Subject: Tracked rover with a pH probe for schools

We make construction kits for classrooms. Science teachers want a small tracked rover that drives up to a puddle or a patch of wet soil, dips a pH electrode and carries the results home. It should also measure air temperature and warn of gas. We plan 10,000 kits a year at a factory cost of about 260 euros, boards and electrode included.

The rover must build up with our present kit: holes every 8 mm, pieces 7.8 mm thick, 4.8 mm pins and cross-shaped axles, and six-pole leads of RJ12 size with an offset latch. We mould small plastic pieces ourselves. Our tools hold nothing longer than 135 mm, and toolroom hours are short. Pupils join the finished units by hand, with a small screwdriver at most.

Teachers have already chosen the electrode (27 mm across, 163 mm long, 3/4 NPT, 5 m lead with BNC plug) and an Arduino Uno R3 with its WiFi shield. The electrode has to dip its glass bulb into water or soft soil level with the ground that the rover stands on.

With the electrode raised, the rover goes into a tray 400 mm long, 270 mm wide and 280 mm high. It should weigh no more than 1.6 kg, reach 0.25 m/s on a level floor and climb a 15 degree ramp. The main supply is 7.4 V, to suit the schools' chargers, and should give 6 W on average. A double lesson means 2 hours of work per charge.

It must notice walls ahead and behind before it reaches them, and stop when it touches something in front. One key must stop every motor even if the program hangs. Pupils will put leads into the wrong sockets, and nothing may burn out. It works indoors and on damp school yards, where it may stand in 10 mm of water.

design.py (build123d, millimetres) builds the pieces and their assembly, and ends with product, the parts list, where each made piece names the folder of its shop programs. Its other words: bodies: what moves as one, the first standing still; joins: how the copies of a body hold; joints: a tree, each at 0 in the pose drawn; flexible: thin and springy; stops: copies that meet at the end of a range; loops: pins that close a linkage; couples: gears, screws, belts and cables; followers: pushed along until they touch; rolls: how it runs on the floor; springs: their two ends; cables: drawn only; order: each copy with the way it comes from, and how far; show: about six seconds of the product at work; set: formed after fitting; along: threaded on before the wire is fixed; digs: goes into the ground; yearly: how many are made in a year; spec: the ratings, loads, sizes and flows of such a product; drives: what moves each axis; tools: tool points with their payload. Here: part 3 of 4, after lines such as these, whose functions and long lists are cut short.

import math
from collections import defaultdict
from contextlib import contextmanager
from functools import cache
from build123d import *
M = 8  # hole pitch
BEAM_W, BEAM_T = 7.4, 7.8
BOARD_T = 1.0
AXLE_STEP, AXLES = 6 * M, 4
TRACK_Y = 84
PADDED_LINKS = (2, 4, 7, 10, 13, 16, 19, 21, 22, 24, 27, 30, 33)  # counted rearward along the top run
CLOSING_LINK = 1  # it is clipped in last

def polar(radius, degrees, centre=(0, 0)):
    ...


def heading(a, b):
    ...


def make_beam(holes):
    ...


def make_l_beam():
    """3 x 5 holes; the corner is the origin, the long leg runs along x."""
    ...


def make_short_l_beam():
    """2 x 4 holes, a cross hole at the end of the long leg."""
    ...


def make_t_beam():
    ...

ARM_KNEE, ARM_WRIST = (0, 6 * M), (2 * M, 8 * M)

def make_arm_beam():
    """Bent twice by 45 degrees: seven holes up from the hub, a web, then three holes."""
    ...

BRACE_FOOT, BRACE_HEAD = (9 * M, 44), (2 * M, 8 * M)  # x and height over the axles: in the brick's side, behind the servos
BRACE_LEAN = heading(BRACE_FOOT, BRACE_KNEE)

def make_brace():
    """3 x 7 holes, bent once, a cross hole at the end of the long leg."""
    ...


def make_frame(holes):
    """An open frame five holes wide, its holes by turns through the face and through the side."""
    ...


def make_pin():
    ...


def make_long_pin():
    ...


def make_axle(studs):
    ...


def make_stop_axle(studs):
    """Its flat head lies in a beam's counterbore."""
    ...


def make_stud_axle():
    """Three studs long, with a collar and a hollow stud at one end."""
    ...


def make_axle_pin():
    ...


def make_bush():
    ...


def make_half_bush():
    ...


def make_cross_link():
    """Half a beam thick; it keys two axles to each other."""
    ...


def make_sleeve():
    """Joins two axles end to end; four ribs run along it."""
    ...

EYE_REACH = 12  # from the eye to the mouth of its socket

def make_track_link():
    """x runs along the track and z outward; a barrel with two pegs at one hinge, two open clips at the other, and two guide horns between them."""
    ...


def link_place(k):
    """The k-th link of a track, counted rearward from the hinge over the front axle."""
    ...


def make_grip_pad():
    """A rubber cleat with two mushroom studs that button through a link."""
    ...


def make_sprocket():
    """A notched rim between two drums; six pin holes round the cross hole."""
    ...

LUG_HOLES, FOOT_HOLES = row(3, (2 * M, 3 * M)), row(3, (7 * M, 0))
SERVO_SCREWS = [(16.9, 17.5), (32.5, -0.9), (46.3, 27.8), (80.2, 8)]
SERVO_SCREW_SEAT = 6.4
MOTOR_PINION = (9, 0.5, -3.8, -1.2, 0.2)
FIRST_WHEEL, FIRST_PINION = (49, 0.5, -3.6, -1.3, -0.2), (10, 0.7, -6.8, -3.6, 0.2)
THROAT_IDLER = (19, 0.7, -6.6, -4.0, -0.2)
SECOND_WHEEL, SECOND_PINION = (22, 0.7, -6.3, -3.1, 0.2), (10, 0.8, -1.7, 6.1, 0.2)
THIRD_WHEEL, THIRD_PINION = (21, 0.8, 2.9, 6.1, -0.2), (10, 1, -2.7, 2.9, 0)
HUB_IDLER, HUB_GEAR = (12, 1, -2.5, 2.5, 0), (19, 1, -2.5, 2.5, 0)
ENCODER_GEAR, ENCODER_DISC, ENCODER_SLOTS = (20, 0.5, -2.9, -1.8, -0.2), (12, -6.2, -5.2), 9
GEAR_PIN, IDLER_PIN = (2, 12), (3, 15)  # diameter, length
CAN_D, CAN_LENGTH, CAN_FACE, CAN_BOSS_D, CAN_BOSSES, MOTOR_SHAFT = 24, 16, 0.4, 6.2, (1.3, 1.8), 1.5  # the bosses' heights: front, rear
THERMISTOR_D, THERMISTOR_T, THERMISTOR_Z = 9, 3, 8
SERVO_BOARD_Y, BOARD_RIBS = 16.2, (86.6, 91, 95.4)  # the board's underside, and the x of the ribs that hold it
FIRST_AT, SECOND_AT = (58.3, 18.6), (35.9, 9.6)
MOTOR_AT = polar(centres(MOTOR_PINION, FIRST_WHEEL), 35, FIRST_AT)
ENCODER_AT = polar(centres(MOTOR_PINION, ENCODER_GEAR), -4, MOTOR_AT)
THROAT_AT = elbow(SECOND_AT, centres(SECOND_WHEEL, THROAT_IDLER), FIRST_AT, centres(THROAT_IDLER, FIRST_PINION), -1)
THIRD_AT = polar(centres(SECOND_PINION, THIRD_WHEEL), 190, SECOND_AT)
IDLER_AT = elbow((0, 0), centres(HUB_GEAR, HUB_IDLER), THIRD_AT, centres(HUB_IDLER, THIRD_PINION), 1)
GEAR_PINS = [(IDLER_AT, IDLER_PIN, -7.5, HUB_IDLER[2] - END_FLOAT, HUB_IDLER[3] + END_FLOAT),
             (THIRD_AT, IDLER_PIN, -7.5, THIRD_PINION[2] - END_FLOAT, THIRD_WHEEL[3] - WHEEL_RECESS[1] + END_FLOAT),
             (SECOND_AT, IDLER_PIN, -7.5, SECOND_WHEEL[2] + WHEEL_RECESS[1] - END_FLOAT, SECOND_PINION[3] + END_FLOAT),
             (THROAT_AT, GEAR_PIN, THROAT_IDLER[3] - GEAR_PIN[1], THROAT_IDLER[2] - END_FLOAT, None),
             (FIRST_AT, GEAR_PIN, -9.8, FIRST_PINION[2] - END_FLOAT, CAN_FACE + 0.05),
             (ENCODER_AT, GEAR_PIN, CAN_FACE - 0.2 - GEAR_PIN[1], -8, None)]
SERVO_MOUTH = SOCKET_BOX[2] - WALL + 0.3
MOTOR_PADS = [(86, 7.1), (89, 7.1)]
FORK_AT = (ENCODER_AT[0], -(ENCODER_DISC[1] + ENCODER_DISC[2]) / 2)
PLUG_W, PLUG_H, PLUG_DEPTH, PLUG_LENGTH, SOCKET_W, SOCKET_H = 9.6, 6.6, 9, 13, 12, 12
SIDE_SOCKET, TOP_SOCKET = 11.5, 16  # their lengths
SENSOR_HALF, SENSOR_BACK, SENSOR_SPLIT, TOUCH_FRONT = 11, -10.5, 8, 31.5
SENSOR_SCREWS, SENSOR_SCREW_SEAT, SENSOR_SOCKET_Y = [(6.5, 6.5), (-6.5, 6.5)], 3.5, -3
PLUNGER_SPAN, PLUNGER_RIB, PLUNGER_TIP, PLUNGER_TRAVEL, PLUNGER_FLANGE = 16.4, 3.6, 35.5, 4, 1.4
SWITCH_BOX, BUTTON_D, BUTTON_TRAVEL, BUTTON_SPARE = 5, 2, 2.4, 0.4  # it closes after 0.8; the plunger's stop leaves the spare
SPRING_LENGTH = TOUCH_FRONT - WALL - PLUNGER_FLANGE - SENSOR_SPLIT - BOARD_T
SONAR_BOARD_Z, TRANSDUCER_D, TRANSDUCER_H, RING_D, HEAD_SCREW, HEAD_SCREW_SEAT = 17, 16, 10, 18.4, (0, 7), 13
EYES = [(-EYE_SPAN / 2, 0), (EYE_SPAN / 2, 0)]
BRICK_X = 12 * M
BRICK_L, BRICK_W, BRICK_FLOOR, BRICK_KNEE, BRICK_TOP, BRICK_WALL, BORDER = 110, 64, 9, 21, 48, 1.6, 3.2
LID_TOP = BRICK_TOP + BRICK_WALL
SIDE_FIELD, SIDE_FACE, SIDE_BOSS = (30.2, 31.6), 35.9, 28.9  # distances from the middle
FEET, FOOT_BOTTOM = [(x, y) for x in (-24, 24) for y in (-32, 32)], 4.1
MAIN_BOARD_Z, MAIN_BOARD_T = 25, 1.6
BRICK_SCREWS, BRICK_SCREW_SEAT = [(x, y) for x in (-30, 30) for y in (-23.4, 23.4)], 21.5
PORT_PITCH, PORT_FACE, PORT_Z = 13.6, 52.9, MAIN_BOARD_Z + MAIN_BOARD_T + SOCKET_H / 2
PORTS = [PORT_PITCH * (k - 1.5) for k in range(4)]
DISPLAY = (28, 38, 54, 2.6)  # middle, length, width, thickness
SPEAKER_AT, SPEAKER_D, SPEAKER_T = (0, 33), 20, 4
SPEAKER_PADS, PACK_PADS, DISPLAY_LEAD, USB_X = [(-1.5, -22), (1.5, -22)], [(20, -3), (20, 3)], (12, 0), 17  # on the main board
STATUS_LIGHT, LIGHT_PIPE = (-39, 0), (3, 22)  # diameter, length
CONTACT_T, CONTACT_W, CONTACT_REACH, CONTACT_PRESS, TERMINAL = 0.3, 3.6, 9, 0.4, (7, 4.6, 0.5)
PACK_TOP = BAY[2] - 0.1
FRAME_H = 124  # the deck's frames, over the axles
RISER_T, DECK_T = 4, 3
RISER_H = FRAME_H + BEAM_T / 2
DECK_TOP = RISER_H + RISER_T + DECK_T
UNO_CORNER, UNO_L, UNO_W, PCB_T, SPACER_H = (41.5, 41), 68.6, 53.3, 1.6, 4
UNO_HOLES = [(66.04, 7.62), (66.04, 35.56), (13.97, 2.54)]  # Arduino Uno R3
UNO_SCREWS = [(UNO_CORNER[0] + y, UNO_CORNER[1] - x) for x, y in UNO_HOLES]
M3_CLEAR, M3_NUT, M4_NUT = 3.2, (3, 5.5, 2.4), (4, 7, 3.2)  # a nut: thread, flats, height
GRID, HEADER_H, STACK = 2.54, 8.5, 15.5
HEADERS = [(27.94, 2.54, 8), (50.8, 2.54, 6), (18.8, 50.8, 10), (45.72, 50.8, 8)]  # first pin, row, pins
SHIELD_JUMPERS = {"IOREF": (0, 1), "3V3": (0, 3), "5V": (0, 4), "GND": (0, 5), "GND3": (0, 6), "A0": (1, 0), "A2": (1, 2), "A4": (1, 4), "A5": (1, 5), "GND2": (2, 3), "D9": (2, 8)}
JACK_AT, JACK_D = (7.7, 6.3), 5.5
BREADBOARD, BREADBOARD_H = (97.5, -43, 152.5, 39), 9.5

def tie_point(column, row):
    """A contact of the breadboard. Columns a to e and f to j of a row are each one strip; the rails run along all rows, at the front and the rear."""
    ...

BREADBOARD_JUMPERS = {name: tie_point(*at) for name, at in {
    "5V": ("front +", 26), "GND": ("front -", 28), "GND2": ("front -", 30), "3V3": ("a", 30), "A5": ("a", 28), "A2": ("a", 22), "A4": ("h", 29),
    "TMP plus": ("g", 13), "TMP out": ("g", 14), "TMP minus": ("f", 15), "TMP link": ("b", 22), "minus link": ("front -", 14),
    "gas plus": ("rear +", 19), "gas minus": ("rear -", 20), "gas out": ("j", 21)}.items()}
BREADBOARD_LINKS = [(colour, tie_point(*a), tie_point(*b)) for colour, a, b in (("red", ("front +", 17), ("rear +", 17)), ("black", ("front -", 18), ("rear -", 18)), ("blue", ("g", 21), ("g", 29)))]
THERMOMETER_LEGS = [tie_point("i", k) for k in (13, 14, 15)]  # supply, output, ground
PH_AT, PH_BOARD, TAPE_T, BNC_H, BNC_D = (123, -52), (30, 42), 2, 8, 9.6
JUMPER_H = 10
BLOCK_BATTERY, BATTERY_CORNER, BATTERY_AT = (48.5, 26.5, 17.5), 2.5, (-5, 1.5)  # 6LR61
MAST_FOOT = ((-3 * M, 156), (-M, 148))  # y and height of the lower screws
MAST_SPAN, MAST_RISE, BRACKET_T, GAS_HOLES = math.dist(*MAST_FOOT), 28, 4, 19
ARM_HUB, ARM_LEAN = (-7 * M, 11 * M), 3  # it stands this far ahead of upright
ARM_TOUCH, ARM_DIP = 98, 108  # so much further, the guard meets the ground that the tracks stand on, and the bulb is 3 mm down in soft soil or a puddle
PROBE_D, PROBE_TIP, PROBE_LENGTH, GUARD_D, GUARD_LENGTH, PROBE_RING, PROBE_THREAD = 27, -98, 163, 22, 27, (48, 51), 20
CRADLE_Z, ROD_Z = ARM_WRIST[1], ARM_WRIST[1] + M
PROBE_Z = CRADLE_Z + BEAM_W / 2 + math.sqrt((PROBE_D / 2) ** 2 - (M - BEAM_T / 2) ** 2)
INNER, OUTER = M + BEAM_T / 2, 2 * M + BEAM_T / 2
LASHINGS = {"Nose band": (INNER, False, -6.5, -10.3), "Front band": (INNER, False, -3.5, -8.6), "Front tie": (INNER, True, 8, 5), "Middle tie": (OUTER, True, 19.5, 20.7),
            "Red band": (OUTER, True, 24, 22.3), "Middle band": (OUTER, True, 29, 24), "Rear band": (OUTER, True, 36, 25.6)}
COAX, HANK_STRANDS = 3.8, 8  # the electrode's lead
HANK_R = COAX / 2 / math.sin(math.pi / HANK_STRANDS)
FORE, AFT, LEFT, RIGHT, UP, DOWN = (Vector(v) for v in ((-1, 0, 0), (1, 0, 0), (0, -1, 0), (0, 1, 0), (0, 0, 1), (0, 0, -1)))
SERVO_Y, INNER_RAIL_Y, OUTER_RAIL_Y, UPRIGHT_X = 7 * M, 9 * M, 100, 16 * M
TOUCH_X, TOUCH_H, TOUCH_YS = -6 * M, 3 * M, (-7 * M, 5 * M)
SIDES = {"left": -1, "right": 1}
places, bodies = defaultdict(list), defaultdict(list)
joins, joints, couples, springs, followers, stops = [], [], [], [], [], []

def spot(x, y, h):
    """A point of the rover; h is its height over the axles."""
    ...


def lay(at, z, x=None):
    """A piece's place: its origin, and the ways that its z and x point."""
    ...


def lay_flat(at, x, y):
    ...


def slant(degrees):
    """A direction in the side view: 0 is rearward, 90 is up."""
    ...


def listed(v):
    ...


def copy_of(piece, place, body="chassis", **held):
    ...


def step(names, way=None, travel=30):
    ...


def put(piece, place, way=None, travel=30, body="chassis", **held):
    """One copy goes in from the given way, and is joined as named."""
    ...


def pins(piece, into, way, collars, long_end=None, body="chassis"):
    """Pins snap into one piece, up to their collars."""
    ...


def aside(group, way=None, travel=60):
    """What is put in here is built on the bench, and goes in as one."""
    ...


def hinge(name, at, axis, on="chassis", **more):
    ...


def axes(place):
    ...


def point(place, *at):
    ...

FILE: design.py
def plug_into(socket_copy, place):
    """A kit lead's plug; gives where its cable leaves, and the way."""
    put("Plug", place, axes(place)[2], 12, snap=socket_copy)
    return point(place, 0, -1, PLUG_LENGTH - PLUG_DEPTH), axes(place)[2]


def in_mesh(gear, at, turn, mate, mate_at):
    """The angle at which mate's teeth fit those of gear, which stands at turn."""
    toward = heading(at, mate_at)
    return toward + 180 + 180 / mate[0] - (turn - toward) * gear[0] / mate[0]


def servo(joint, place, hub_turn=0.0):
    """A large servo whose hub is the body of that joint."""
    out = axes(place)[2]
    back, up, _ = axes(place)
    turn_at = lambda at, turn=0.0, z=0.0: place * Location((*at, z), turn)
    right = put("Servo right shell", place)
    for at, size, low, *_ in GEAR_PINS:
        put("Gear pin" if size == GEAR_PIN else "Idler pin", turn_at(at, z=low), out, 30, press=right)
    # each stage: name, piece, place, the gear that the stage before meets, the gear that the next meets, the stage before
    train = [("hub idler", "Hub idler", IDLER_AT, HUB_IDLER, HUB_IDLER, "hub"), ("third gear", "Third gear", THIRD_AT, THIRD_PINION, THIRD_WHEEL, "hub idler"),
             ("second gear", "Second gear", SECOND_AT, SECOND_PINION, SECOND_WHEEL, "third gear"), ("throat idler", "Throat idler", THROAT_AT, THROAT_IDLER, THROAT_IDLER, "second gear"),
             ("first gear", "First gear", FIRST_AT, FIRST_PINION, FIRST_WHEEL, "throat idler"), ("rotor", "Motor pinion", MOTOR_AT, MOTOR_PINION, MOTOR_PINION, "first gear"),
             ("encoder", "Encoder wheel", ENCODER_AT, ENCODER_GEAR, ENCODER_GEAR, "rotor")]
    stage = {"hub": (copy_of("Hub gear", turn_at((0, 0), hub_turn), joint), joint, (0, 0), hub_turn, HUB_GEAR)}
    for name, piece, at, near, far, before in train:
        mate, mate_joint, mate_at, mate_turn, mate_gear = stage[before]
        turn, body = in_mesh(mate_gear, mate_at, mate_turn, near, at), f"{joint} {name}"
        stage[name] = (copy_of(piece, turn_at(at, turn), body), body, at, turn, far)
        hinge(body, point(place, *at, 0), out)
        couples.append({"follows": body, "drive": mate_joint, "ratio": -mate_gear[0] / near[0], "between": [stage[name][0], mate]})
    board_place = place * Location(Plane((0, SERVO_BOARD_Y, 0), x_dir=(1, 0, 0), z_dir=(0, 1, 0)))
    mouth = lay(point(place, SERVO_MOUTH, SERVO_BOARD_Y + BOARD_T + SOCKET_H / 2, 0), back, up.cross(back))
    with aside(f"{joint} encoder board", out, 45):
        pcb = put("Encoder board", board_place)
        put("Encoder fork", board_place * Pos(*FORK_AT, BOARD_T), up, 15, solder=pcb)
        jack = put("Side socket", mouth, up, 15, solder=pcb)
        step([stage["encoder"][0]], up, 20)
    for name in ("hub", "hub idler", "throat idler", "first gear", "second gear", "third gear"):
        step([stage[name][0]], out, 40)
    with aside(f"{joint} motor", out, 40):
        plate = put("Motor plate", place)
        can, rotor = step([copy_of("Motor can", turn_at(MOTOR_AT, z=CAN_FACE), press=plate), copy_of("Motor rotor", turn_at(MOTOR_AT, z=CAN_FACE), f"{joint} rotor")], out, 10)
        step([stage["rotor"][0]], -out, 8)
        joins.append([stage["rotor"][0], rotor, "press"])
        put("Motor thermistor", turn_at(MOTOR_AT, z=CAN_FACE), -up, 8, glue=can)
    left = put("Servo left shell", place, out, 40)
    put("Servo cover", place, up, 28, snap=[left, right])
    step([copy_of("Housing screw", turn_at(at, z=SERVO_SCREW_SEAT)) for at in SERVO_SCREWS], out, 30)
    discs = [put("Hub disc", turn_at((0, 0), hub_turn) * Rot(flip, 0, 0), way, 12, joint, press=stage["hub"][0]) for flip, way in ((0, out), (180, -out))]
    lead = plug_into(jack, mouth)
    return {"left": left, "right": right, "hub": stage["hub"][0], "discs": discs, "motor": [can, rotor], "lead": lead, "place": place}


def sensor_mouth(place):
    return place * Pos(0, SENSOR_SOCKET_Y, SENSOR_SPLIT - TOP_SOCKET) * Rot(0, 180, 0)


def sensor_back(place, jack):
    """Cap, screws and plug, which all the sensors share."""
    ahead = axes(place)[2]
    put("Sensor cap", place, -ahead, 25)
    step([copy_of("Housing screw", place * Pos(*at, SENSOR_SCREW_SEAT) * Rot(0, 180, 0)) for at in SENSOR_SCREWS], -ahead, 30)
    return plug_into(jack, sensor_mouth(place))


def touch_sensor(name, place):
    """Its plunger is the body of that name."""
    ahead = axes(place)[2]
    joints.append({"name": name, "type": "slide", "on": "chassis", "moves": name, "at": listed(point(place, 0, 0, TOUCH_FRONT)), "axis": listed(-ahead), "range": [0, PLUNGER_TRAVEL]})
    case = put("Touch body", place)
    plunger = put("Plunger", place, -ahead, 50, name)
    spring = put("Touch spring", place * Pos(0, 0, SENSOR_SPLIT + BOARD_T), -ahead, 40)
    springs.append({"copy": spring, "from": ["chassis", listed(point(place, 0, 0, SENSOR_SPLIT + BOARD_T))], "to": [name, listed(point(place, 0, 0, SENSOR_SPLIT + BOARD_T + SPRING_LENGTH))]})
    with aside(f"{name} board", -ahead, 30):
        pcb = put("Touch board", place * Pos(0, 0, SENSOR_SPLIT))
        on_board, key = place * Pos(0, 0, SENSOR_SPLIT + BOARD_T), f"{name} button"
        switch, button = step([copy_of("Touch switch", on_board, solder=pcb), copy_of("Switch button", on_board, key)], ahead, 10)
        jack = put("Top socket", sensor_mouth(place), -ahead, 10, solder=pcb)
    joints.append({"name": key, "type": "slide", "on": "chassis", "moves": key, "at": listed(point(on_board, 0, 0, SWITCH_BOX)), "axis": listed(-ahead), "range": [0, BUTTON_TRAVEL]})
    followers.append({"joint": key, "between": [button, plunger], "toward": -1})
    stops.extend({"joint": key, "at": at, "between": [button, switch]} for at in (0, BUTTON_TRAVEL))
    stops.extend({"joint": name, "at": at, "between": [plunger, met]} for at, met in ((0, case), (PLUNGER_TRAVEL, pcb)))
    return {"case": case, "plunger": plunger, "lead": sensor_back(place, jack)}


def sonar(name, place):
    ahead = axes(place)[2]
    put("Sonar face", place)
    step([copy_of("Eye ring", place * Pos(*at)) for at in EYES], -ahead, 25)
    with aside(f"{name} board", -ahead, 30):
        pcb = put("Sonar board", place * Pos(0, 0, SONAR_BOARD_Z))
        step([copy_of("Transducer", place * Pos(*at, SONAR_BOARD_Z + BOARD_T), solder=pcb) for at in EYES], ahead, 10)
        pin_strip = put("Sonar header", place, -ahead, 10, solder=pcb)
    case = put("Sonar body", place, -ahead, 30)
    put("Housing screw", place * Pos(*HEAD_SCREW, HEAD_SCREW_SEAT) * Rot(0, 180, 0), -ahead, 40)
    with aside(f"{name} socket board", -ahead, 15):
        pcb = put("Sonar socket board", place * Pos(0, 0, SENSOR_SPLIT))
        put("Sonar receptacle", place, ahead, 10, solder=pcb, press=pin_strip)
        jack = put("Top socket", sensor_mouth(place), -ahead, 10, solder=pcb)
    return {"case": case, "lead": sensor_back(place, jack)}


# ---- base: two frames between two cross members, and a rail inside each track
front_member = put("Dark beam 13", lay(spot(6 * M, -6 * M, 0), AFT, RIGHT))
base_frames = {}
for side, s in SIDES.items():
    held = pins("Pin", front_member, AFT, [spot(52, s * y, 0) for y in (5 * M, 6 * M)])
    base_frames[side] = put("Frame 5x11", lay(spot(BRICK_X, s * 6 * M, 0), UP), AFT, snap=held)
held = [pin_copy for side, s in SIDES.items() for pin_copy in pins("Pin", base_frames[side], AFT, [spot(140, s * y, 0) for y in (5 * M, 6 * M)])]
put("Dark beam 13", lay(spot(18 * M, -6 * M, 0), AFT, RIGHT), AFT, snap=held)
for side, s in SIDES.items():
    for piece, first, holes in (("White beam 13", 0, (8, 10)), ("Beam 7", 13, (14, 16))):
        held = pins("Pin", base_frames[side], RIGHT * s, [spot(M * k, s * (INNER_RAIL_Y - M / 2), 0) for k in holes])
        put(piece, lay(spot(M * first, s * INNER_RAIL_Y, 0), LEFT), RIGHT * s, snap=held)

# ---- brick
held = [pins("Pin", base_frames["left" if y < 0 else "right"], UP, [spot(BRICK_X + x, y, M / 2)])[0] for x, y in FEET]
BRICK = Location(spot(BRICK_X, 0, 0))

with aside("brick", UP):
    brick_base = put("Brick base", BRICK, snap=held)
    with aside("main board", UP):
        main_board = put("Main board", BRICK * Pos(0, 0, MAIN_BOARD_Z))
        mouths = [lay(spot(BRICK_X + way.X * PORT_FACE, y, PORT_Z), way, UP.cross(way)) for way in (FORE, AFT) for y in PORTS]
        ports = step([copy_of("Side socket", mouth, solder=main_board) for mouth in mouths], UP, 15)
        step([copy_of("Pack contact", BRICK * Pos(*at, MAIN_BOARD_Z), solder=main_board) for at in PACK_PADS], DOWN, 10)
        brick_sides = {"right": put("Brick card side", lay(spot(BRICK_X, 0, 0), RIGHT, FORE), RIGHT, 15)}
    with aside("speaker side", UP):
        left_panel = lay(spot(BRICK_X, 0, 0), LEFT)
        brick_sides["left"] = put("Brick speaker side", left_panel)
        speaker = put("Speaker", left_panel * Pos(*SPEAKER_AT, SIDE_FACE - BRICK_WALL - SPEAKER_T), RIGHT, 15, glue=brick_sides["left"])
    with aside("lid", UP):
        lid = put("Brick lid", BRICK)
        put("Keypad", BRICK, DOWN, 30, press=lid)
        put("Light pipe", BRICK * Pos(*STATUS_LIGHT, LID_TOP), UP, 25, press=lid)
        put("Display", BRICK * Pos(DISPLAY[0], 0, LID_TOP), UP, 10)
        put("Bezel", BRICK, UP, 10, stake=lid)
        put("Nose strip", BRICK, UP, 10, stake=lid)
    step([copy_of("Housing screw", BRICK * Pos(*at, BRICK_SCREW_SEAT) * Rot(180, 0, 0)) for at in BRICK_SCREWS], DOWN, 35)
    step([copy_of("Battery pack", BRICK, snap=brick_base), *[copy_of("Pack terminal", BRICK * Pos(x + CONTACT_REACH, y, PACK_TOP)) for x, y in PACK_PADS]], DOWN, 25)
    port_leads = {name: plug_into(port, mouth) for name, port, mouth in zip(("1", "2", "3", "4", "B", "A", "D", "C"), ports, mouths) if name != "A"}

# ---- drive servos, upright on both ends of a frame
drive_servos, brace_hubs, shelf = {}, {}, []
with aside("drive unit", FORE, 90):
    tower = put("Frame 5x11", lay(spot(0, 0, 8 * M), AFT, RIGHT))
    for side, s in SIDES.items():
        held = pins("Pin", tower, RIGHT * s, [spot(0, s * 44, x) for x, _ in FOOT_HOLES[::2]])
        with aside(f"{side} servo", RIGHT * s, 30):
            unit = drive_servos[side] = servo(f"{side} drive", lay(spot(0, s * SERVO_Y, 0), LEFT, UP))
        joins.extend([pin_copy, unit["right" if s < 0 else "left"], "snap"] for pin_copy in held)
        pins("Long pin", unit[side], RIGHT * s, [spot(0, s * 68, x) for x, _ in FOOT_HOLES[::2]], long_end=LEFT * s)
        # a post behind the frame takes the brace
        held = pins("Pin", tower, AFT, [spot(M / 2, s * 3 * M, h) for h in (6 * M, 10 * M)])
        post = put("Beam 5", lay(spot(M, s * 3 * M, 6 * M), AFT, UP), AFT, 20, snap=held)
        brace_hubs[side] = put("Pin hub", lay(spot(BRACE_HEAD[0], s * 3 * M, BRACE_HEAD[1]), LEFT, FORE), AFT, 20, snap=post)
    # two axles through the frame's lower bar are the block battery's shelf
    for s in SIDES.values():
        on_shelf = lambda x: lay(spot(x, s * M, 6 * M), AFT)
        shelf.append(put("Axle 5", on_shelf(-M), AFT, 45))
        put("Half bush", on_shelf(-6), FORE, 10, press=shelf[-1])
        for x in (6, 30):
            put("Half bush", on_shelf(x), AFT, 30, press=shelf[-1])
    # three L beams reach forward to the front sonar
    held = pins("Pin", tower, DOWN, [spot(0, -y, 76) for y in (2 * M, 4 * M)])
    lower_l = put("L beam", lay_flat(spot(0, -4 * M, 9 * M), FORE, RIGHT), [DOWN * 8.2, FORE * 60], snap=held)
    held = pins("Pin", lower_l, UP, [spot(-x, -4 * M, 76) for x in (2 * M, 4 * M)])
    upper_l = put("L beam", lay_flat(spot(-6 * M, -4 * M, 10 * M), AFT, LEFT), UP, snap=held)
    held = pins("Pin", upper_l, DOWN, [spot(-6 * M, -y, 76) for y in (4 * M, 5 * M)])
    put("Short L beam", lay_flat(spot(-6 * M, -6 * M, 9 * M), RIGHT, FORE), DOWN, 12, snap=held)

# ---- sprockets on their axles between the rails
sprockets, wheel_joints = {}, {}
for side, s in SIDES.items():
    out, inward = RIGHT * s, LEFT * s
    wheel_joints[side] = [f"{side} drive", *[f"{side} idler {k}" for k in range(1, AXLES)]]
    with aside(f"{side} rail", out, 70):
        rail = put("White beam 15", lay(spot(0, s * OUTER_RAIL_Y, 0), LEFT))
        held = pins("Pin", rail, out, [spot(M * k, s * (OUTER_RAIL_Y + M / 2), 0) for k in (13, 14)])
        splice = put("Beam 5", lay(spot(13 * M, s * (OUTER_RAIL_Y + M), 0), LEFT), out, 20, snap=held)
        held = pins("Pin", splice, inward, [spot(M * k, s * (OUTER_RAIL_Y + M / 2), 0) for k in (15, 16)])
        put("Beam 5", lay(spot(15 * M, s * OUTER_RAIL_Y, 0), LEFT), inward, 20, snap=held)
        axles = []
        for k, wheel in enumerate(wheel_joints[side]):
            on_axle = lambda y: lay(spot(AXLE_STEP * k, s * y, 0), inward)
            piece, end = (("Stop axle 8", 104), ("Stop axle 5", 104), ("Stop axle 5", 104), ("Axle 7", 116))[k]
            axles.append(put(piece, on_axle(end), out, 70, wheel))
            put("Half bush", on_axle(94), inward, 60, wheel, press=axles[k])
            sprockets[wheel] = put("Idler sprocket" if k else "Drive sprocket", on_axle(TRACK_Y), inward, 60, wheel, press=axles[k])
            hinge(wheel, spot(AXLE_STEP * k, s * TRACK_Y, 0), LEFT)
        put("Half bush", on_axle(106), out, 20, wheel, press=axles[-1])
        put("Bush", on_axle(112), out, 20, wheel, press=axles[-1])
    joins.append([axles[0], drive_servos[side]["hub"], "press"])
    for k in (1, 3):  # these keep the rail on
        put("Half bush", lay(spot(AXLE_STEP * k, s * 66, 0), inward), [inward * 9, UP * 12], body=wheel_joints[side][k], press=axles[k])

# ---- touch sensors and bumper
touch_sensors = {}
for (side, s), y in zip(SIDES.items(), TOUCH_YS):
    beam_y, toward = s * 6 * M, LEFT  # each sensor hangs on the left of its L beam
    with aside(f"{side} feeler", [LEFT * s * 8.2, FORE * 60]):
        bracket = put("L beam", lay_flat(spot(-3 * M, beam_y, M), FORE, UP))
        lug_pin = pins("Pin", bracket, RIGHT * s, [spot(-3 * M, beam_y + s * M / 2, 2 * M)])[0]
        lug_key = pins("Axle pin", bracket, RIGHT * s, [spot(-3 * M, beam_y + s * M / 2, 3 * M)], long_end=LEFT * s)[0]
        held = pins("Pin", bracket, LEFT, [spot(TOUCH_X + x, y + M / 2, M) for x in (-M, M)])
        keyed = pins("Axle pin", bracket, LEFT, [spot(TOUCH_X, y + M / 2, M)], long_end=RIGHT) if side == "left" else []
        with aside(f"{side} touch sensor", LEFT, 20):
            unit = touch_sensors[side] = touch_sensor(f"{side} plunger", lay(spot(TOUCH_X, y, TOUCH_H), FORE, LEFT))
        joins.extend([[pin_copy, unit["case"], "snap"] for pin_copy in held] + [[key, unit["case"], "press"] for key in keyed])
    joins.extend([[lug_pin, drive_servos[side]["right"], "snap"], [lug_key, drive_servos[side]["right"], "press"]])
BAR_X = TOUCH_X - PLUNGER_TIP - EYE_REACH
held = [put("Black axle 2", lay(spot(TOUCH_X - PLUNGER_TIP + M - 0.2, y, TOUCH_H), FORE), FORE, 20, f"{side} plunger", press=touch_sensors[side]["plunger"]) for side, y in zip(SIDES, TOUCH_YS)]
with aside("bumper", FORE, 20):
    bar = put("Axle 7", lay(spot(BAR_X, TOUCH_YS[0] + 20, TOUCH_H), RIGHT), body="bumper bar")
    for (side, s), y, axle in zip(SIDES.items(), TOUCH_YS, held):
        sleeve = put("Red sleeve", lay(spot(BAR_X, y - s * 20, TOUCH_H), RIGHT), RIGHT * s, 15, "bumper bar", press=bar)
        with aside(f"{side} bumper end", RIGHT * s, 15):
            put("Black axle eye", lay(spot(BAR_X, y, TOUCH_H), LEFT), body=f"{side} plunger", press=axle)
            put("Stud axle", lay(spot(BAR_X, y + s * M / 2, TOUCH_H), LEFT * s), RIGHT * s, 30, "bumper bar", press=sleeve)
hinge("bumper bar", spot(BAR_X, TOUCH_YS[0], TOUCH_H), LEFT, on="left plunger")
loops = [{"between": ["bumper bar", "right plunger"], "at": listed(spot(BAR_X, TOUCH_YS[1], TOUCH_H)), "axis": listed(LEFT)}]

# ---- front sonar, on edge, on an upright axle; a second axle in its lug keeps it from swivelling
on_post = lambda h: lay(spot(-6 * M, -6 * M, h), UP)
sonar_post = put("Axle 5", on_post(64), UP, 45)
put("Grey half bush", on_post(66), DOWN, 8, press=sonar_post)
sonar_link = put("Cross link", lay(on_post(86).position, UP, FORE), UP, 30, press=sonar_post)
with aside("front sonar", UP, 60):
    front_sonar = sonar("front sonar", lay_flat(spot(-7 * M, -8 * M, 92), DOWN, LEFT))
    put("Axle 3", lay(spot(-7 * M, -6 * M, 70), UP), DOWN, 10, press=[front_sonar["case"], sonar_link])
put("Bush", on_post(100), UP, 20, press=sonar_post)

# ---- block battery in the frame's window
BATTERY = Location(spot(*BATTERY_AT, 6 * M + BEAM_T / 2))
with aside("block battery", FORE, 70):
    block_battery = put("Block battery", BATTERY)
    put("Battery clip", BATTERY, AFT, 10, press=block_battery)
put("Battery band", lay(BATTERY.position + AFT * (BLOCK_BATTERY[0] / 2), AFT), {"in_place": "wound"}, tie=[block_battery, *shelf])

# ---- arm servo on top of the frame, with the arm and its cradle
ARM = Location(spot(ARM_HUB[0], 0, ARM_HUB[1])) * Rot(0, -ARM_LEAN, 0)
arm_back, _, arm_up = axes(ARM)
in_arm = lambda x, y, z, axis, x_dir=arm_back: lay(point(ARM, x, y, z), axis, x_dir)
with aside("arm unit", FORE, 80):
    arm_servo = servo("arm", lay(spot(ARM_HUB[0], 0, ARM_HUB[1]), LEFT), ARM_LEAN)
    mounts = []
    for side, s in SIDES.items():
        with aside(f"{side} arm mount", RIGHT * s, 20):
            mounts.append(put("Short L beam", lay_flat(spot(-M, s * 2 * M, ARM_HUB[1]), AFT, DOWN)))
            held = pins("Pin", mounts[-1], LEFT * s, [spot(0, s * 12, ARM_HUB[1]), spot(-M, s * 12, ARM_HUB[1] - M)])
            put("Pin hub", lay(spot(-M, s * M, ARM_HUB[1] - M), LEFT), LEFT * s, 12, snap=[held[1], tower])
        joins.append([held[0], arm_servo[side], "snap"])
    stay_axle = put("Axle 7", lay(spot(2 * M, -20, ARM_HUB[1]), RIGHT), RIGHT, 60, press=mounts)
    put("Bush", lay(spot(2 * M, 3 * M, ARM_HUB[1]), RIGHT), RIGHT, 20, press=stay_axle)
    hub_axle = put("Axle 5", in_arm(0, -20, 0, RIGHT), LEFT, 45, "arm", press=arm_servo["hub"])
    hub_pins = [put("Pin", in_arm(0, s * 12, M, RIGHT), RIGHT * s, 12, "arm", snap=disc_copy) for s, disc_copy in zip(SIDES.values(), arm_servo["discs"])]
    wrist_x = (ARM_WRIST[0], ARM_WRIST[0] + 2 * M)
    arm_beams, cradle = [put("Arm beam", in_arm(0, -2 * M, 0, LEFT), LEFT, 15, "arm", press=hub_axle, snap=hub_pins[0])], []
    wrist_axles = [put("Black axle 6", in_arm(x, -3 * M, CRADLE_Z, RIGHT), LEFT, 55, "arm") for x in wrist_x]
    cradle = [put("Beam 7", in_arm(-M, s * M, CRADLE_Z, LEFT), RIGHT, 45, "arm") for s in SIDES.values()]
    arm_beams.append(put("Arm beam", in_arm(0, 2 * M, 0, LEFT), RIGHT, 20, "arm", press=hub_axle, snap=hub_pins[1]))
    joins.extend([wrist_axles[1], arm_beam, "press"] for arm_beam in arm_beams)
    for s, inner in zip(SIDES.values(), cradle):
        wrist_bushes = step([copy_of("Half bush", in_arm(x, s * 22, CRADLE_Z, RIGHT), "arm", press=axle) for x, axle in zip(wrist_x, wrist_axles)], RIGHT * s, 10)
        cross_blocks = []
        for x in (0, 5 * M):
            held = put("Pin", in_arm(x, s * 12, CRADLE_Z, RIGHT), RIGHT * s, 20, "arm", snap=inner)
            cross_blocks.append(put("Cross block", in_arm(x, s * 2 * M, CRADLE_Z, LEFT), RIGHT * s, 15, "arm", snap=held))
        put("Axle 7", in_arm(-6, s * 2 * M, ROD_Z, arm_back, RIGHT), -arm_back, 60, "arm", press=cross_blocks)
        if s < 0:
            put("Bush band", in_arm(wrist_x[0], -22, CRADLE_Z, LEFT), {"in_place": "wound"}, body="arm", tie=wrist_bushes)
hinge("arm", point(ARM, 0, 0, 0), LEFT, range=[-ARM_LEAN, ARM_DIP])

# ---- braces from the brick to the drive unit; the right spacer rises to stay the arm servo
for side, s in SIDES.items():
    out, head = RIGHT * s, lambda y: spot(BRACE_HEAD[0], s * y, BRACE_HEAD[1])
    spacer = put("Beam 3", lay(head(4 * M), LEFT, DOWN), out, 20) if s < 0 else put("Beam 5", lay(head(4 * M) + DOWN * M, LEFT, UP), out, 20)
    head_pin = put("Long pin", lay(head(36), -out), out, 20, snap=[spacer, brace_hubs[side]])
    foot_pin = put("Axle pin", lay(spot(BRACE_FOOT[0], s * 36, BRACE_FOOT[1]), -out, slant(BRACE_LEAN)), out, 15, snap=brick_sides[side])
    on_brace = lambda k, y, z=out: lay(spot(BRACE_FOOT[0], s * y, BRACE_FOOT[1]) + slant(BRACE_LEAN) * (M * k), z, slant(BRACE_LEAN))
    brace = put("Brace", on_brace(0, 5 * M, LEFT), out, 15, snap=head_pin, press=foot_pin)
    if s < 0:  # a short beam and a bush on the left brace guide the leads
        held = [put("Long pin", on_brace(4, 44, RIGHT), out, 20, snap=brace)]
        put("Long pin", on_brace(5, 44, RIGHT), out, 20, snap=brace)
        held.append(put("Pin", on_brace(2, 44), out, 20, snap=brace))
        put("Beam 3", on_brace(2, 6 * M), out, 15, snap=held)
        knee_axle = put("Black axle 2", on_brace(6, 48, RIGHT), out, 20)
        put("Half bush", on_brace(6, 46), out, 10, press=knee_axle)
        put("Half bush", on_brace(6, 34), -out, 6, press=knee_axle)

# ---- deck: three frames on two bearers; it hangs between the uprights and its front lies on the arm servo
UNO = lay(spot(*UNO_CORNER, DECK_TOP + SPACER_H), UP, LEFT)
SHIELD = UNO * Pos(0, 0, STACK)
PH = Location(spot(*PH_AT, DECK_TOP + BREADBOARD_H + TAPE_T))
mast_across = Vector(0, MAST_FOOT[1][0] - MAST_FOOT[0][0], MAST_FOOT[1][1] - MAST_FOOT[0][1]).normalized()
MAST = lay(spot(21 * M + BEAM_T / 2, *MAST_FOOT[0]) + mast_across * (MAST_SPAN / 2), AFT, mast_across)
GAS = MAST * Pos(0, 0, BRACKET_T)
with aside("deck frames", UP, 60):
    frame_xs, frame_pins, bearers = (6 * M, 11 * M, 17 * M), defaultdict(list), []
    deck_frames = [put("Frame 5x7", lay(spot(frame_xs[0], 0, FRAME_H), UP, RIGHT))]
    under = lambda x, y: spot(x, y, FRAME_H - M / 2)
    for s in SIDES.values():
        held = pins("Pin", deck_frames[0], DOWN, [under(4 * M, s * 3 * M)]) + pins("Long pin", deck_frames[0], DOWN, [under(8 * M, s * 3 * M)], long_end=UP)
        bearer = put("White beam 15", lay(spot(4 * M, s * 3 * M, FRAME_H - M), UP), DOWN, 15, snap=held)
        frame_pins[1] += pins("Pin", bearer, UP, [under(x, s * 3 * M) for x in (9 * M, 13 * M)])
        frame_pins[2] += pins("Long pin", bearer, UP, [under(15 * M, s * 3 * M)])
        frame_pins["deck"] += [held[1], frame_pins[2][-1]]
    # an eye under the right bearer takes a second pin from the upright, so that the deck can't swing up
    deck_stay = put("Pin hub", lay(spot(UPRIGHT_X, 3 * M, FRAME_H - 2 * M), LEFT, UP), DOWN, 12, snap=bearer)
    deck_frames += [put("Frame 5x7", lay(spot(frame_xs[k], 0, FRAME_H), UP, RIGHT), UP, 25, snap=frame_pins[k]) for k in (1, 2)]
    pins("Long pin", deck_frames[0], UP, [spot(4 * M, y, FRAME_H + M / 2) for y in (-M, M)])
    beside = lambda x, y: spot(x, y, FRAME_H)
    top_pins = {}
    for side, s in SIDES.items():
        out = RIGHT * s
        eye = put("Axle eye", lay(beside(5 * M, s * 4 * M), LEFT, FORE), out, 15, snap=pins("Pin", deck_frames[0], out, [beside(5 * M, s * 28)]))
        put("Black axle pin", lay(beside(5 * M - EYE_REACH, s * 4 * M), FORE), FORE, 12, press=eye)
        eye = put("Axle eye", lay(beside(UPRIGHT_X, s * 4 * M), LEFT, FORE), out, 15)
        top_pins[side] = put("Black long pin", lay(beside(UPRIGHT_X, s * 36), -out, UP), out, 20, snap=[eye, deck_frames[2]])
        if s < 0:
            axle = put("Black axle 2", lay(beside(UPRIGHT_X - 4, -4 * M), FORE), FORE, 15, press=eye)
            put("Bush", lay(beside(UPRIGHT_X - 2 * M, -4 * M), FORE), FORE, 12, press=axle)
    eye = put("Axle eye", lay(beside(7 * M, -4 * M), LEFT), LEFT, 15, snap=pins("Pin", deck_frames[0], LEFT, [beside(7 * M, -28)]))
    axle = put("Black axle 2", lay(beside(7 * M + 4, -4 * M), AFT), AFT, 15, press=eye)
    put("Sleeve", lay(beside(7 * M + 20, -4 * M), AFT), AFT, 12, press=axle)

# ---- right upright with the rear sonar
upright_pins = {side: pins("Long pin", brick_sides[side], RIGHT * s, [spot(UPRIGHT_X, s * 36, h) for h in (28, 44)]) for side, s in SIDES.items()}
with aside("right upright", RIGHT, 25):
    right_upright = put("Beam 13", lay(spot(UPRIGHT_X, 5 * M, 28), LEFT, UP), snap=[*upright_pins["right"], top_pins["right"]])
    held = [*pins("Pin", right_upright, LEFT, [spot(UPRIGHT_X, 36, FRAME_H - 3 * M)]), *pins("Long pin", right_upright, LEFT, [spot(UPRIGHT_X, 36, FRAME_H - 2 * M)])]
    put("Beam 3", lay(spot(UPRIGHT_X, 4 * M, FRAME_H - 3 * M), LEFT, UP), LEFT, 20, snap=held)
    joins.append([held[1], deck_stay, "snap"])
    held = pins("Pin", right_upright, LEFT, [spot(UPRIGHT_X, 36, h) for h in (60, 68)])
    bracket = put("L beam", lay_flat(spot(UPRIGHT_X, 4 * M, 76), AFT, DOWN), LEFT, 15, snap=held)
    held = pins("Pin", bracket, LEFT, [spot(x, 28, 76) for x in (18 * M, 20 * M)])
    key = pins("Axle pin", bracket, LEFT, [spot(19 * M, 28, 76)], long_end=RIGHT)[0]
    with aside("rear sonar", LEFT, 20):
        rear_sonar = sonar("rear sonar", lay_flat(spot(19 * M, 3 * M, 92), RIGHT, UP))
    joins.extend([[pin_copy, rear_sonar["case"], "snap"] for pin_copy in held] + [[key, rear_sonar["case"], "press"]])

# ---- left upright, with the black beam that guides the electrode's lead
left_upright = put("Beam 13", lay(spot(UPRIGHT_X, -5 * M, 28), LEFT, UP), LEFT, 25, snap=[*upright_pins["left"], top_pins["left"]])
held = pins("Long pin", left_upright, LEFT, [spot(UPRIGHT_X, -44, h) for h in (92, 108)])
put("Black beam 3", lay(spot(UPRIGHT_X, -7 * M, 92), LEFT, UP), LEFT, 15, snap=held)

# ---- deck plate with the controller; it snaps over four long pins
with aside("deck", UP, 20):
    riser = put("Deck riser", Location(spot(0, 0, RISER_H)))
    deck = put("Deck", Location(spot(0, 0, RISER_H + RISER_T)), UP, 20, snap=frame_pins["deck"], glue=riser)
    step([copy_of("Board spacer", UNO * Pos(*at, -SPACER_H)) for at in UNO_HOLES], UP, 10)
    uno = step([copy_of(piece, UNO) for piece in ("Uno", "Uno parts", "Uno USB socket")], UP, 30)
    step([copy_of("Deck nut", Location(spot(*at, DECK_TOP - DECK_T - M3_NUT[2]))) for at in UNO_SCREWS], DOWN, 10)
    step([copy_of("Deck screw", UNO * Pos(*at, PCB_T)) for at in UNO_HOLES], UP, 25)

# two rubber-tipped clamps bear on the deck's left edge
for frame, x, lean in ((deck_frames[0], 6 * M, 64), (deck_frames[1], 12 * M, 101)):
    along = slant(lean)
    reach = max(EYE_REACH, (DECK_TOP - FRAME_H + BEAM_T / 2 * abs(along.X)) / along.Z) + BEAM_T / 2
    on_clamp = lambda distance: lay(beside(x, -6 * M) + along * distance, along, RIGHT)
    with aside(f"clamp at {x}", LEFT, 15):
        sleeve = put("Sleeve", lay(beside(x, -36), LEFT))
        put("Black axle pin", lay(beside(x, -28), RIGHT), RIGHT, 12, press=sleeve, snap=frame)
        held = put("Black axle pin", lay(beside(x, -44), LEFT), LEFT, 12, press=sleeve)
        eye = put("Black axle eye", lay(beside(x, -6 * M), LEFT, along), LEFT, 12, snap=held)
        axle = put("Axle 3", on_clamp(EYE_REACH - M), along, 15, press=eye)
        put("Damper", on_clamp(reach), along, 20, press=axle)

# ---- mast with the gas sensor
held = pins("Pin", deck_frames[2], AFT, [beside(156, y) for y in (-2 * M, 0)])
mast_l = put("L beam", lay_flat(beside(20 * M, -3 * M), RIGHT, UP), AFT, 15, snap=held)
held = pins("Long pin", mast_l, AFT, [spot(164, -3 * M, FRAME_H + h) for h in (M, 2 * M)])
put("T beam", lay_flat(spot(21 * M, -3 * M, FRAME_H + 3 * M), UP, RIGHT), AFT, 25, snap=held)
with aside("gas sensor", AFT, 20):
    put("Mast bracket", MAST)
    step([copy_of(piece, GAS) for piece in ("Gas board", "Gas can", "Gas socket")], AFT, 20)
    step([copy_of("Board screw", GAS * Pos(x, MAST_RISE, PCB_T)) for x in (-GAS_HOLES / 2, GAS_HOLES / 2)], AFT, 20)
    step([copy_of("Board nut", MAST * Pos(x, MAST_RISE, -M3_NUT[2])) for x in (-GAS_HOLES / 2, GAS_HOLES / 2)], FORE, 10)
step([copy_of("Mast screw", MAST * Pos(x, 0, -BEAM_T) * Rot(180, 0, 0)) for x in (-MAST_SPAN / 2, MAST_SPAN / 2)], FORE, 18)
step([copy_of("Mast nut", MAST * Pos(x, 0, BRACKET_T)) for x in (-MAST_SPAN / 2, MAST_SPAN / 2)], AFT, 10)

shield = step([copy_of(piece, SHIELD) for piece in ("Shield", "Shield parts", "Shield contacts", "Shield radio")], UP, 20)
joins.append([shield[2], uno[1], "press"])
DC_PLUG = UNO * lay(Vector(-1.8, *JACK_AT), FORE)
put("DC plug", DC_PLUG, RIGHT, 15, press=uno[1])
breadboard = put("Breadboard", Location(spot(0, 0, DECK_TOP)), UP, 30, glue=deck)
tape = put("Foam tape", PH, UP, 10, glue=breadboard)
amplifier = step([copy_of(piece, PH) for piece in ("pH board", "pH sockets", "pH trimmer")], UP, 20)
joins.append([amplifier[0], tape, "glue"])
BNC = PH * lay(Vector(0, -12.5, BNC_H), LEFT)
put("BNC plug", BNC, LEFT, 15, press=amplifier[1])
put("Thermometer", Location(spot(*THERMOMETER_LEGS[1], DECK_TOP + BREADBOARD_H), 90), UP, 15, press=breadboard)
put("Piezo sounder", Location(spot(*tie_point("e", 29), DECK_TOP + BREADBOARD_H)), UP, 15, press=breadboard)
header_top = lambda strip, k: point(SHIELD, HEADERS[strip][0] + GRID * k, HEADERS[strip][1], PCB_T + HEADER_H)
header_ends = {name: header_top(*contact) for name, contact in SHIELD_JUMPERS.items()}
bread_ends = {name: spot(*at, DECK_TOP + BREADBOARD_H) for name, at in BREADBOARD_JUMPERS.items()}
for ends, host in ((header_ends, shield[1]), (bread_ends, breadboard)):
    for at in ends.values():
        put("Jumper end", Location(at), UP, 15, press=host)

# ---- electrode
PROBE = in_arm(PROBE_TIP, 0, PROBE_Z, arm_back, RIGHT)
probe = step([copy_of(piece, PROBE, "arm") for piece in ("Electrode", "Electrode seal", "Electrode bulb")], arm_up, 40)[0]
for name in LASHINGS:
    put(name, ARM, {"in_place": "wound"}, body="arm", tie=[probe, *(cradle if LASHINGS[name][0] == INNER else arm_beams)])
HANKS = [lay(spot(*at), way, UP.cross(way)) for at, way in (((88, -21.5, 61), Vector(1, 0.02, 0.07)), ((80, -6, 75), Vector(1, 0.3, -0.04)))]
for place in HANKS:
    put("Hank band", place, {"in_place": "wound"})

for side, s in SIDES.items():
    front_axle, (drive, *idlers) = Location(spot(0, s * TRACK_Y, 0)), wheel_joints[side]
    track = put("Track", front_axle, {"in_place": "wound"})
    put("Track link", front_axle * link_place(CLOSING_LINK), UP, 8, snap=track)
    couples.extend({"follows": idler, "drive": drive, "between": [sprockets[idler], sprockets[drive]], "belt": track} for idler in idlers)
    for k in PADDED_LINKS:
        put("Grip pad", front_axle * link_place(k), axes(link_place(k))[2], 8, snap=track)

# ================================================================ cables
KIT_LEAD, JUMPER_WIRE, HOOK_UP = 3.5, 1.5, 0.8  # diameters; a kit lead is flat, about 6 x 2, and is drawn round
HANK_REACH, HANK_BEND = 23, 12.5  # from the band to the centre of the first bend, and its radius


def cable(d, colour, start, via, end, on_arm=0):
    """From one end, a place and the way out of it, through the points to the other; the first on_arm of them swing with the arm."""
    points = [start[0], *[p if isinstance(p, Vector) else spot(*p) for p in via], end[0]]
    chords = [b - a for a, b in zip(points, points[1:])]
    ways = [start[1], *[a * (b.length / a.length) + b * (a.length / b.length) for a, b in zip(chords, chords[1:])], -end[1]]
    return {"d": d, "finish": f"{colour} plastic", "through": [["arm" if k < on_arm else "chassis", listed(p), listed(way.normalized())] for k, (p, way) in enumerate(zip(points, ways))]}


def header(name):
    return header_ends[name] + UP * JUMPER_H, UP


def bread(name):
    return bread_ends[name] + UP * JUMPER_H, UP


def end_on(place, at, way):
    return point(place, *at), point(place, *way) - place.position


def hank(place):
    """The electrode's spare lead, folded to and fro through a band."""
    strands = [polar(HANK_R, 360 / HANK_STRANDS * (k // 2 - 1.5) + 180 * (k % 2)) for k in range(HANK_STRANDS)]
    points = []
    for k, (a, b) in enumerate(zip(strands, strands[1:])):
        fan, end = heading((b[0], 0.3 * b[1]), (a[0], 0.3 * a[1])), (-1) ** k
        bend = [polar(HANK_BEND, angle, (HANK_REACH + COAX * (k // 2), 0)) for angle in (104, 52, 0, -52, -104)]
        points += [point(place, *a, 0), *[point(place, *polar(across, fan), end * along) for along, across in bend]]
    return [*points, point(place, *strands[-1], 0)]


# Rails
#   7.4 V, 2 Ah lithium pack (5 A protection) -> two spring contacts -> main board, through its fuse (holds 3 A): 0.8 A at work, 2.4 A with all three motors at their rated torque (0.7 A each).
#     H-bridges (4 A peak) on ports B (left drive), C (right drive) and D (arm). Each limits its current to 1.33 A, and shuts down on a short, such as a sensor's lead in a motor port.
#     A stalled motor draws 1.2 A (1.3 A from a full pack) until the thermistor on its can opens; that holds 0.65 A when cold and less as the can warms, so the rated torque is for a few minutes.
#     Pins 1 and 2 of each kit lead (1.5 A) carry the motor, pins 3 to 6 the encoder's ground, 5 V and two channels; all leads go pin for pin. Braking is electrical.
#     The back key is the stop: it clears a latch that puts all bridges to sleep, whatever the processor does.
#   5 V, 1 A regulator on the main board -> three encoders, and the sensors on ports 1 (rear sonar), 2 (front sonar), 3 and 4 (touch): 0.12 A.
#     Pins 1 and 5 of each sensor port have series resistors, and pin 1 a clamp, against a servo's lead in that port.
#   3.3 V, 0.8 A regulator on the main board -> processor, display, Bluetooth radio and status light: 0.2 A.
#   9 V, 0.8 Ah lithium block -> barrel plug, which is pulled to switch off -> the Uno's 5 V regulator: Uno 0.05 A, shield 0.15 A, gas sensor 0.16 A (A4), pH amplifier 0.01 A (A0), thermometer (A2), piezo sounder (A5 against 3.3 V): 0.37 A.
cables = [
    # the electrode's lead: a loop, down the arm to its axis, where a bight takes the swing, two hanks on the brick, and round the left upright to the BNC plug
    cable(COAX, "black", end_on(PROBE, (0, 0, PROBE_LENGTH + 6), (0, 0, 1)), [(24, -2, 170), (31, -9, 161), (26, -16, 148), (12, -14, 139), (-8, -8, 138), (-28, -2, 138), (-43, 9, 133), (-53, 21, 120), (-57, 24, 104), (-56, 24, 88),
          (-48, 24, 75), (-33, 24, 75), (-21, 25, 88), (-6, 27, 98), (12, 26, 97), (30, 13, 86), (40, -5, 74), (55, -16, 63),
          *hank(HANKS[0]), (57, -28, 57), (36, -28, 54), (23, -30, 67), (28, -18, 84), (54, -7, 80), *hank(HANKS[1]),
          (48, -15, 78), (38, -15, 79), (27, -4, 82), (36, 8, 84), (50, 10, 83), (87, 2, 71), (109, -13, 81), (132, -22, 90), (140, -24, 93), (148, -36, 97), (139, -47, 100), (126, -48, 100), (109, -48, 98), (108, -90, 106), (118, -103, 107), (122, -117, 123), (122, -119, 144), (123, -111, 152)], end_on(BNC, (0, 0, 36), (0, 0, 1)), on_arm=11),
    # left drive servo to port B
    cable(KIT_LEAD, "black", drive_servos["left"]["lead"], [(-17, -57, 111), (-3, -57, 118), (19, -51, 115), (48, -33, 93), (49, -44, 76), (45, -51, 71), (28, -53, 59), (19, -43, 43), (30, -37, 32), (44, -42, 33), (53, -55, 53), (56, -52, 67), (77, -43, 74), (105, -34, 74), (135, -26, 69), (151, -26, 63), (166, -23, 49), (164, -21, 37)], port_leads["B"]),
    # right drive servo to port C
    cable(KIT_LEAD, "black", drive_servos["right"]["lead"], [(-18, 56, 111), (-4, 56, 116), (12, 55, 107), (36, 48, 86), (61, 38, 78), (76, 34, 83), (107, 23, 75), (136, 20, 70), (162, 19, 62), (169, 20, 42)], port_leads["C"]),
    # arm servo to port D
    cable(KIT_LEAD, "black", arm_servo["lead"], [(59, 0, 103), (83, 1, 95), (108, 0, 87), (133, 3, 73), (153, 5, 67), (170, 7, 55), (167, 7, 36)], port_leads["D"]),
    # rear sonar to port 1
    cable(KIT_LEAD, "black", rear_sonar["lead"], [(128, 20, 90), (110, 6, 97), (87, -12, 102), (71, -34, 94), (62, -53, 76), (48, -63, 56), (31, -60, 41), (19, -50, 32), (20, -28, 31), (27, -23, 31)], port_leads["1"]),
    # front sonar to port 2
    cable(KIT_LEAD, "black", front_sonar["lead"], [(-38, -55, 95), (-32, -42, 100), (-16, -34, 105), (6, -42, 110), (27, -44, 106), (33, -47, 89), (24, -50, 77), (13, -47, 70), (8, -35, 51), (11, -21, 38), (24, -10, 32)], port_leads["2"]),
    # left touch sensor to port 3; its spare length is led over the arm servo
    cable(KIT_LEAD, "black", touch_sensors["left"]["lead"], [(-31.5, -56, 23), (-29.6, -56, 28), (-31, -56, 38), (-40, -52, 48), (-53, -40, 53), (-63, -30, 65), (-64, -26, 106), (-50, -21, 117), (-29, -7, 118), (-24, 16, 115), (-34, 31, 94), (-46, 30, 62), (-50, 17, 30), (-39, 4, 18), (-14, -3, 11), (14, 2, 23)], port_leads["3"]),
    # right touch sensor to port 4
    cable(KIT_LEAD, "black", touch_sensors["right"]["lead"], [(-25, 38, 17), (-12, 23, 10), (0, 13, 13), (21, 16, 27)], port_leads["4"]),
    # block battery to the barrel plug, plus
    cable(JUMPER_WIRE, "red", end_on(BATTERY, (BLOCK_BATTERY[0] + 3, 6, 8), (1, 0, 0)), [(65, 19, 57), (92, 29, 57), (101, 35, 76), (88, 47, 113), (52, 56, 136), (38, 79, 133), (46, 89, 141)], end_on(DC_PLUG, (1, 0, 32), (0, 0, 1))),
    # block battery to the barrel plug, minus
    cable(JUMPER_WIRE, "black", end_on(BATTERY, (BLOCK_BATTERY[0] + 3, -6, 8), (1, 0, 0)), [(65, 19, 59), (91, 31, 57), (98, 35, 77), (86, 46, 112), (52, 56, 133), (41, 77, 128), (46, 88, 139)], end_on(DC_PLUG, (-1, 0, 32), (0, 0, 1))),
    # 5 V to the plus rail
    cable(JUMPER_WIRE, "red", header("5V"), [(49, 9, 185), (46, 20, 179), (39, 18, 176), (42, 2, 176), (61, 0, 177), (82, 5, 174), (103, 20, 169)], bread("5V")),
    # ground to the minus rail
    cable(JUMPER_WIRE, "black", header("GND"), [(34, 0, 188), (46, 24, 183), (60, 31, 184), (81, 31, 182), (97, 30, 169)], bread("GND")),
    # second ground
    cable(JUMPER_WIRE, "black", header("GND2"), [(91, 16, 192), (98, 27, 200), (105, 39, 184), (104, 37, 170)], bread("GND2")),
    # 3.3 V to the sounder's right row
    cable(JUMPER_WIRE, "orange", header("3V3"), [(42, 11, 183), (47, 24, 181), (66, 28, 180), (87, 26, 174), (106, 32, 167)], bread("3V3")),
    # A5 to the sounder's other row
    cable(JUMPER_WIRE, "black", header("A5"), [(49, -20, 185), (67, -6, 185), (88, 8, 177), (108, 25, 169)], bread("A5")),
    # thermometer to A2
    cable(JUMPER_WIRE, "red", header("A2"), [(45, -18, 185), (42, -45, 182), (41, -56, 167), (43, -61, 147), (55, -60, 129), (76, -60, 131), (96, -56, 147), (104, -40, 161), (103, -17, 169), (108, 6, 169)], bread("A2")),
    # A4 to the row that the gas sensor is linked to
    cable(JUMPER_WIRE, "red", header("A4"), [(42, -17, 188), (39, -7, 192), (34, 8, 179), (32, 22, 181), (49, 27, 194), (79, 27, 198), (106, 30, 186), (126, 32, 164)], bread("A4")),
    # thermometer's output
    cable(JUMPER_WIRE, "blue", bread("TMP out"), [(128, -8, 175), (122, -5, 188), (113, 5, 189), (108, 13, 177)], bread("TMP link")),
    # thermometer's supply from D9
    cable(JUMPER_WIRE, "red", bread("TMP plus"), [(126, -5, 174), (119, -5, 189), (105, -2, 193), (95, 2, 184)], header("D9")),
    # thermometer's ground
    cable(JUMPER_WIRE, "black", bread("TMP minus"), [(122, -2, 168), (112, -4, 172), (105, -6, 164)], bread("minus link")),
    # pH amplifier to the 5 V of IOREF, round under the deck
    cable(JUMPER_WIRE, "red", end_on(PH, (-4, 28, 5), (0, 1, 0)), [(119, -18, 152), (111, -6, 158), (98, -14, 165), (95, -33, 157), (101, -47, 147), (111, -51, 131), (111, -39, 112), (106, -16, 108), (98, 24, 109), (92, 46, 120), (84, 50, 150), (76, 34, 168), (55, 15, 186)], header("IOREF")),
    # pH amplifier to ground, round under the deck
    cable(JUMPER_WIRE, "black", end_on(PH, (-2, 28, 5), (0, 1, 0)), [(119, -16, 154), (110, -8, 157), (99, -15, 165), (97, -34, 157), (103, -46, 146), (113, -49, 130), (113, -39, 113), (108, -16, 108), (100, 24, 109), (94, 46, 120), (86, 50, 150), (78, 34, 168), (52, 6, 189)], header("GND3")),
    # pH amplifier to A0, round under the deck
    cable(JUMPER_WIRE, "blue", end_on(PH, (0, 28, 5), (0, 1, 0)), [(120, -14, 151), (109, -9, 156), (100, -16, 164), (99, -33, 156), (105, -44, 145), (115, -48, 129), (115, -39, 112), (110, -16, 107), (102, 24, 109), (96, 46, 120), (89, 51, 151), (79, 33, 168), (51, 1, 191)], header("A0")),
    # gas sensor's plus, down the mast
    cable(JUMPER_WIRE, "red", end_on(GAS, (-2, MAST_RISE + 36, 4.3), (0, 1, 0)), [(186, 15, 216), (194, 16, 211), (189, 15, 188), (186, -5, 171), (187, -8, 160), (182, -6, 146), (163, 4, 136), (161, 16, 141), (155, 16, 162)], bread("gas plus")),
    # gas sensor's minus, down the mast
    cable(JUMPER_WIRE, "black", end_on(GAS, (0, MAST_RISE + 36, 4.3), (0, 1, 0)), [(185, 16, 215), (194, 18, 210), (191, 16, 188), (187, -4, 170), (187, -6, 160), (182, -4, 146), (165, 5, 134), (163, 17, 139), (152, 17, 163)], bread("gas minus")),
    # gas sensor's out, down the mast
    cable(JUMPER_WIRE, "blue", end_on(GAS, (2, MAST_RISE + 36, 4.3), (0, 1, 0)), [(186, 18, 214), (195, 18, 208), (193, 17, 187), (189, -2, 169), (189, -4, 160), (184, -3, 145), (163, 3, 133), (162, 16, 138), (148, 14, 164)], bread("gas out")),
]
# short links that lie on the breadboard: front rails to rear rails, and the gas sensor's row to that of A4
for colour, *ends in BREADBOARD_LINKS:
    a, b = (spot(*at, DECK_TOP + BREADBOARD_H) for at in ends)
    along = (b - a).normalized() * 4
    cables.append(cable(HOOK_UP, colour, (a, UP), [a + along + UP * 4, b - along + UP * 4], (b, UP)))

# inside the servos: from the encoder board through the thermistor to one terminal of the motor, and back from the other
for unit in (*drive_servos.values(), arm_servo):
    on_servo = lambda ways: [point(unit["place"], *at) for at in ways]
    terminal = lambda angle: end_on(unit["place"], (*polar(8.5, angle, MOTOR_AT), CAN_FACE + CAN_LENGTH + HOOK_UP / 2), (*polar(1, angle - 10), 0))
    leg = lambda angle: end_on(unit["place"] * Pos(*MOTOR_AT, CAN_FACE + THERMISTOR_Z) * Rot(0, -angle, 0), (THERMISTOR_D / 2, -(CAN_D + THERMISTOR_T) / 2, 0), (1, 0, 0))
    plus_pad, minus_pad = (end_on(unit["place"], (x, SERVO_BOARD_Y + BOARD_T + HOOK_UP / 2, -y), (-1, 0.2, 0)) for x, y in MOTOR_PADS)
    cables += [cable(HOOK_UP, "red", terminal(-90), on_servo([(70, 14.4, 16.1)]), leg(90)),
               cable(HOOK_UP, "red", leg(0), on_servo([(78.5, 15.4, 6), (81, 17.6, 1), (82, 18.2, -4.2), (83.8, 18.1, -6.7)]), plus_pad),
               cable(HOOK_UP, "black", terminal(-60), on_servo([(76.8, 15.6, 15.4), (79.8, 16.8, 9), (81.6, 18.8, 2), (82.2, 19.4, -4.6), (85.6, 19.2, -7.2)]), minus_pad)]
# inside the brick: the speaker's leads and the display's flat one
for colour, (x, y) in zip(("red", "black"), SPEAKER_PADS):
    cables.append(cable(HOOK_UP, colour, end_on(BRICK, (x, BRICK_WALL + SPEAKER_T - SIDE_FACE, SPEAKER_AT[1]), (0, 1, 0)), [], end_on(BRICK, (x, y, MAIN_BOARD_Z + MAIN_BOARD_T), (0, 0, 1))))
cables.append(cable(0.4, "orange", end_on(BRICK, (*DISPLAY_LEAD, LID_TOP), (0, 0, -1)), [], end_on(BRICK, (*DISPLAY_LEAD, MAIN_BOARD_Z + MAIN_BOARD_T), (0, 0, 1))))

if __name__ == "__main__":
    assembly = Compound(children=[
        *[place * make_sprocket() for place in places["Drive sprocket"]],  # Drive sprocket
        *[place * make_sprocket() for place in places["Idler sprocket"]],  # Idler sprocket
        *[place * make_track_link() for place in places["Track link"]],  # Track link
        *[place * make_grip_pad() for place in places["Grip pad"]],  # Grip pad
        *[place * make_beam(15) for place in places["White beam 15"]],  # White beam 15
        *[place * make_beam(13) for place in places["White beam 13"]],  # White beam 13
        *[place * make_beam(13) for place in places["Beam 13"]],  # Beam 13
        *[place * make_beam(13) for place in places["Dark beam 13"]],  # Dark beam 13
        *[place * make_beam(7) for place in places["Beam 7"]],  # Beam 7
        *[place * make_beam(5) for place in places["Beam 5"]],  # Beam 5
        *[place * make_beam(3) for place in places["Beam 3"]],  # Beam 3
        *[place * make_beam(3) for place in places["Black beam 3"]],  # Black beam 3
        *[place * make_l_beam() for place in places["L beam"]],  # L beam
        *[place * make_short_l_beam() for place in places["Short L beam"]],  # Short L beam
        *[place * make_t_beam() for place in places["T beam"]],  # T beam
        *[place * make_arm_beam() for place in places["Arm beam"]],  # Arm beam
        *[place * make_brace() for place in places["Brace"]],  # Brace
        *[place * make_frame(11) for place in places["Frame 5x11"]],  # Frame 5x11
        *[place * make_frame(7) for place in places["Frame 5x7"]],  # Frame 5x7
        *[place * make_pin() for place in places["Pin"]],  # Pin
        *[place * make_long_pin() for place in places["Long pin"]],  # Long pin
        *[place * make_long_pin() for place in places["Black long pin"]],  # Black long pin
        *[place * make_axle_pin() for place in places["Axle pin"]],  # Axle pin
        *[place * make_axle_pin() for place in places["Black axle pin"]],  # Black axle pin
        *[place * make_axle(2) for place in places["Black axle 2"]],  # Black axle 2
        *[place * make_axle(3) for place in places["Axle 3"]],  # Axle 3
        *[place * make_axle(5) for place in places["Axle 5"]],  # Axle 5
        *[place * make_axle(6) for place in places["Black axle 6"]],  # Black axle 6
        *[place * make_axle(7) for place in places["Axle 7"]],  # Axle 7
        *[place * make_stop_axle(5) for place in places["Stop axle 5"]],  # Stop axle 5
        *[place * make_stop_axle(8) for place in places["Stop axle 8"]],  # Stop axle 8
        *[place * make_stud_axle() for place in places["Stud axle"]],  # Stud axle
        *[place * make_bush() for place in places["Bush"]],  # Bush
        *[place * make_half_bush() for place in places["Half bush"]],  # Half bush
        *[place * make_half_bush() for place in places["Grey half bush"]],  # Grey half bush
        *[place * make_cross_link() for place in places["Cross link"]],  # Cross link
        *[place * make_sleeve() for place in places["Sleeve"]],  # Sleeve
        *[place * make_sleeve() for place in places["Red sleeve"]],  # Red sleeve
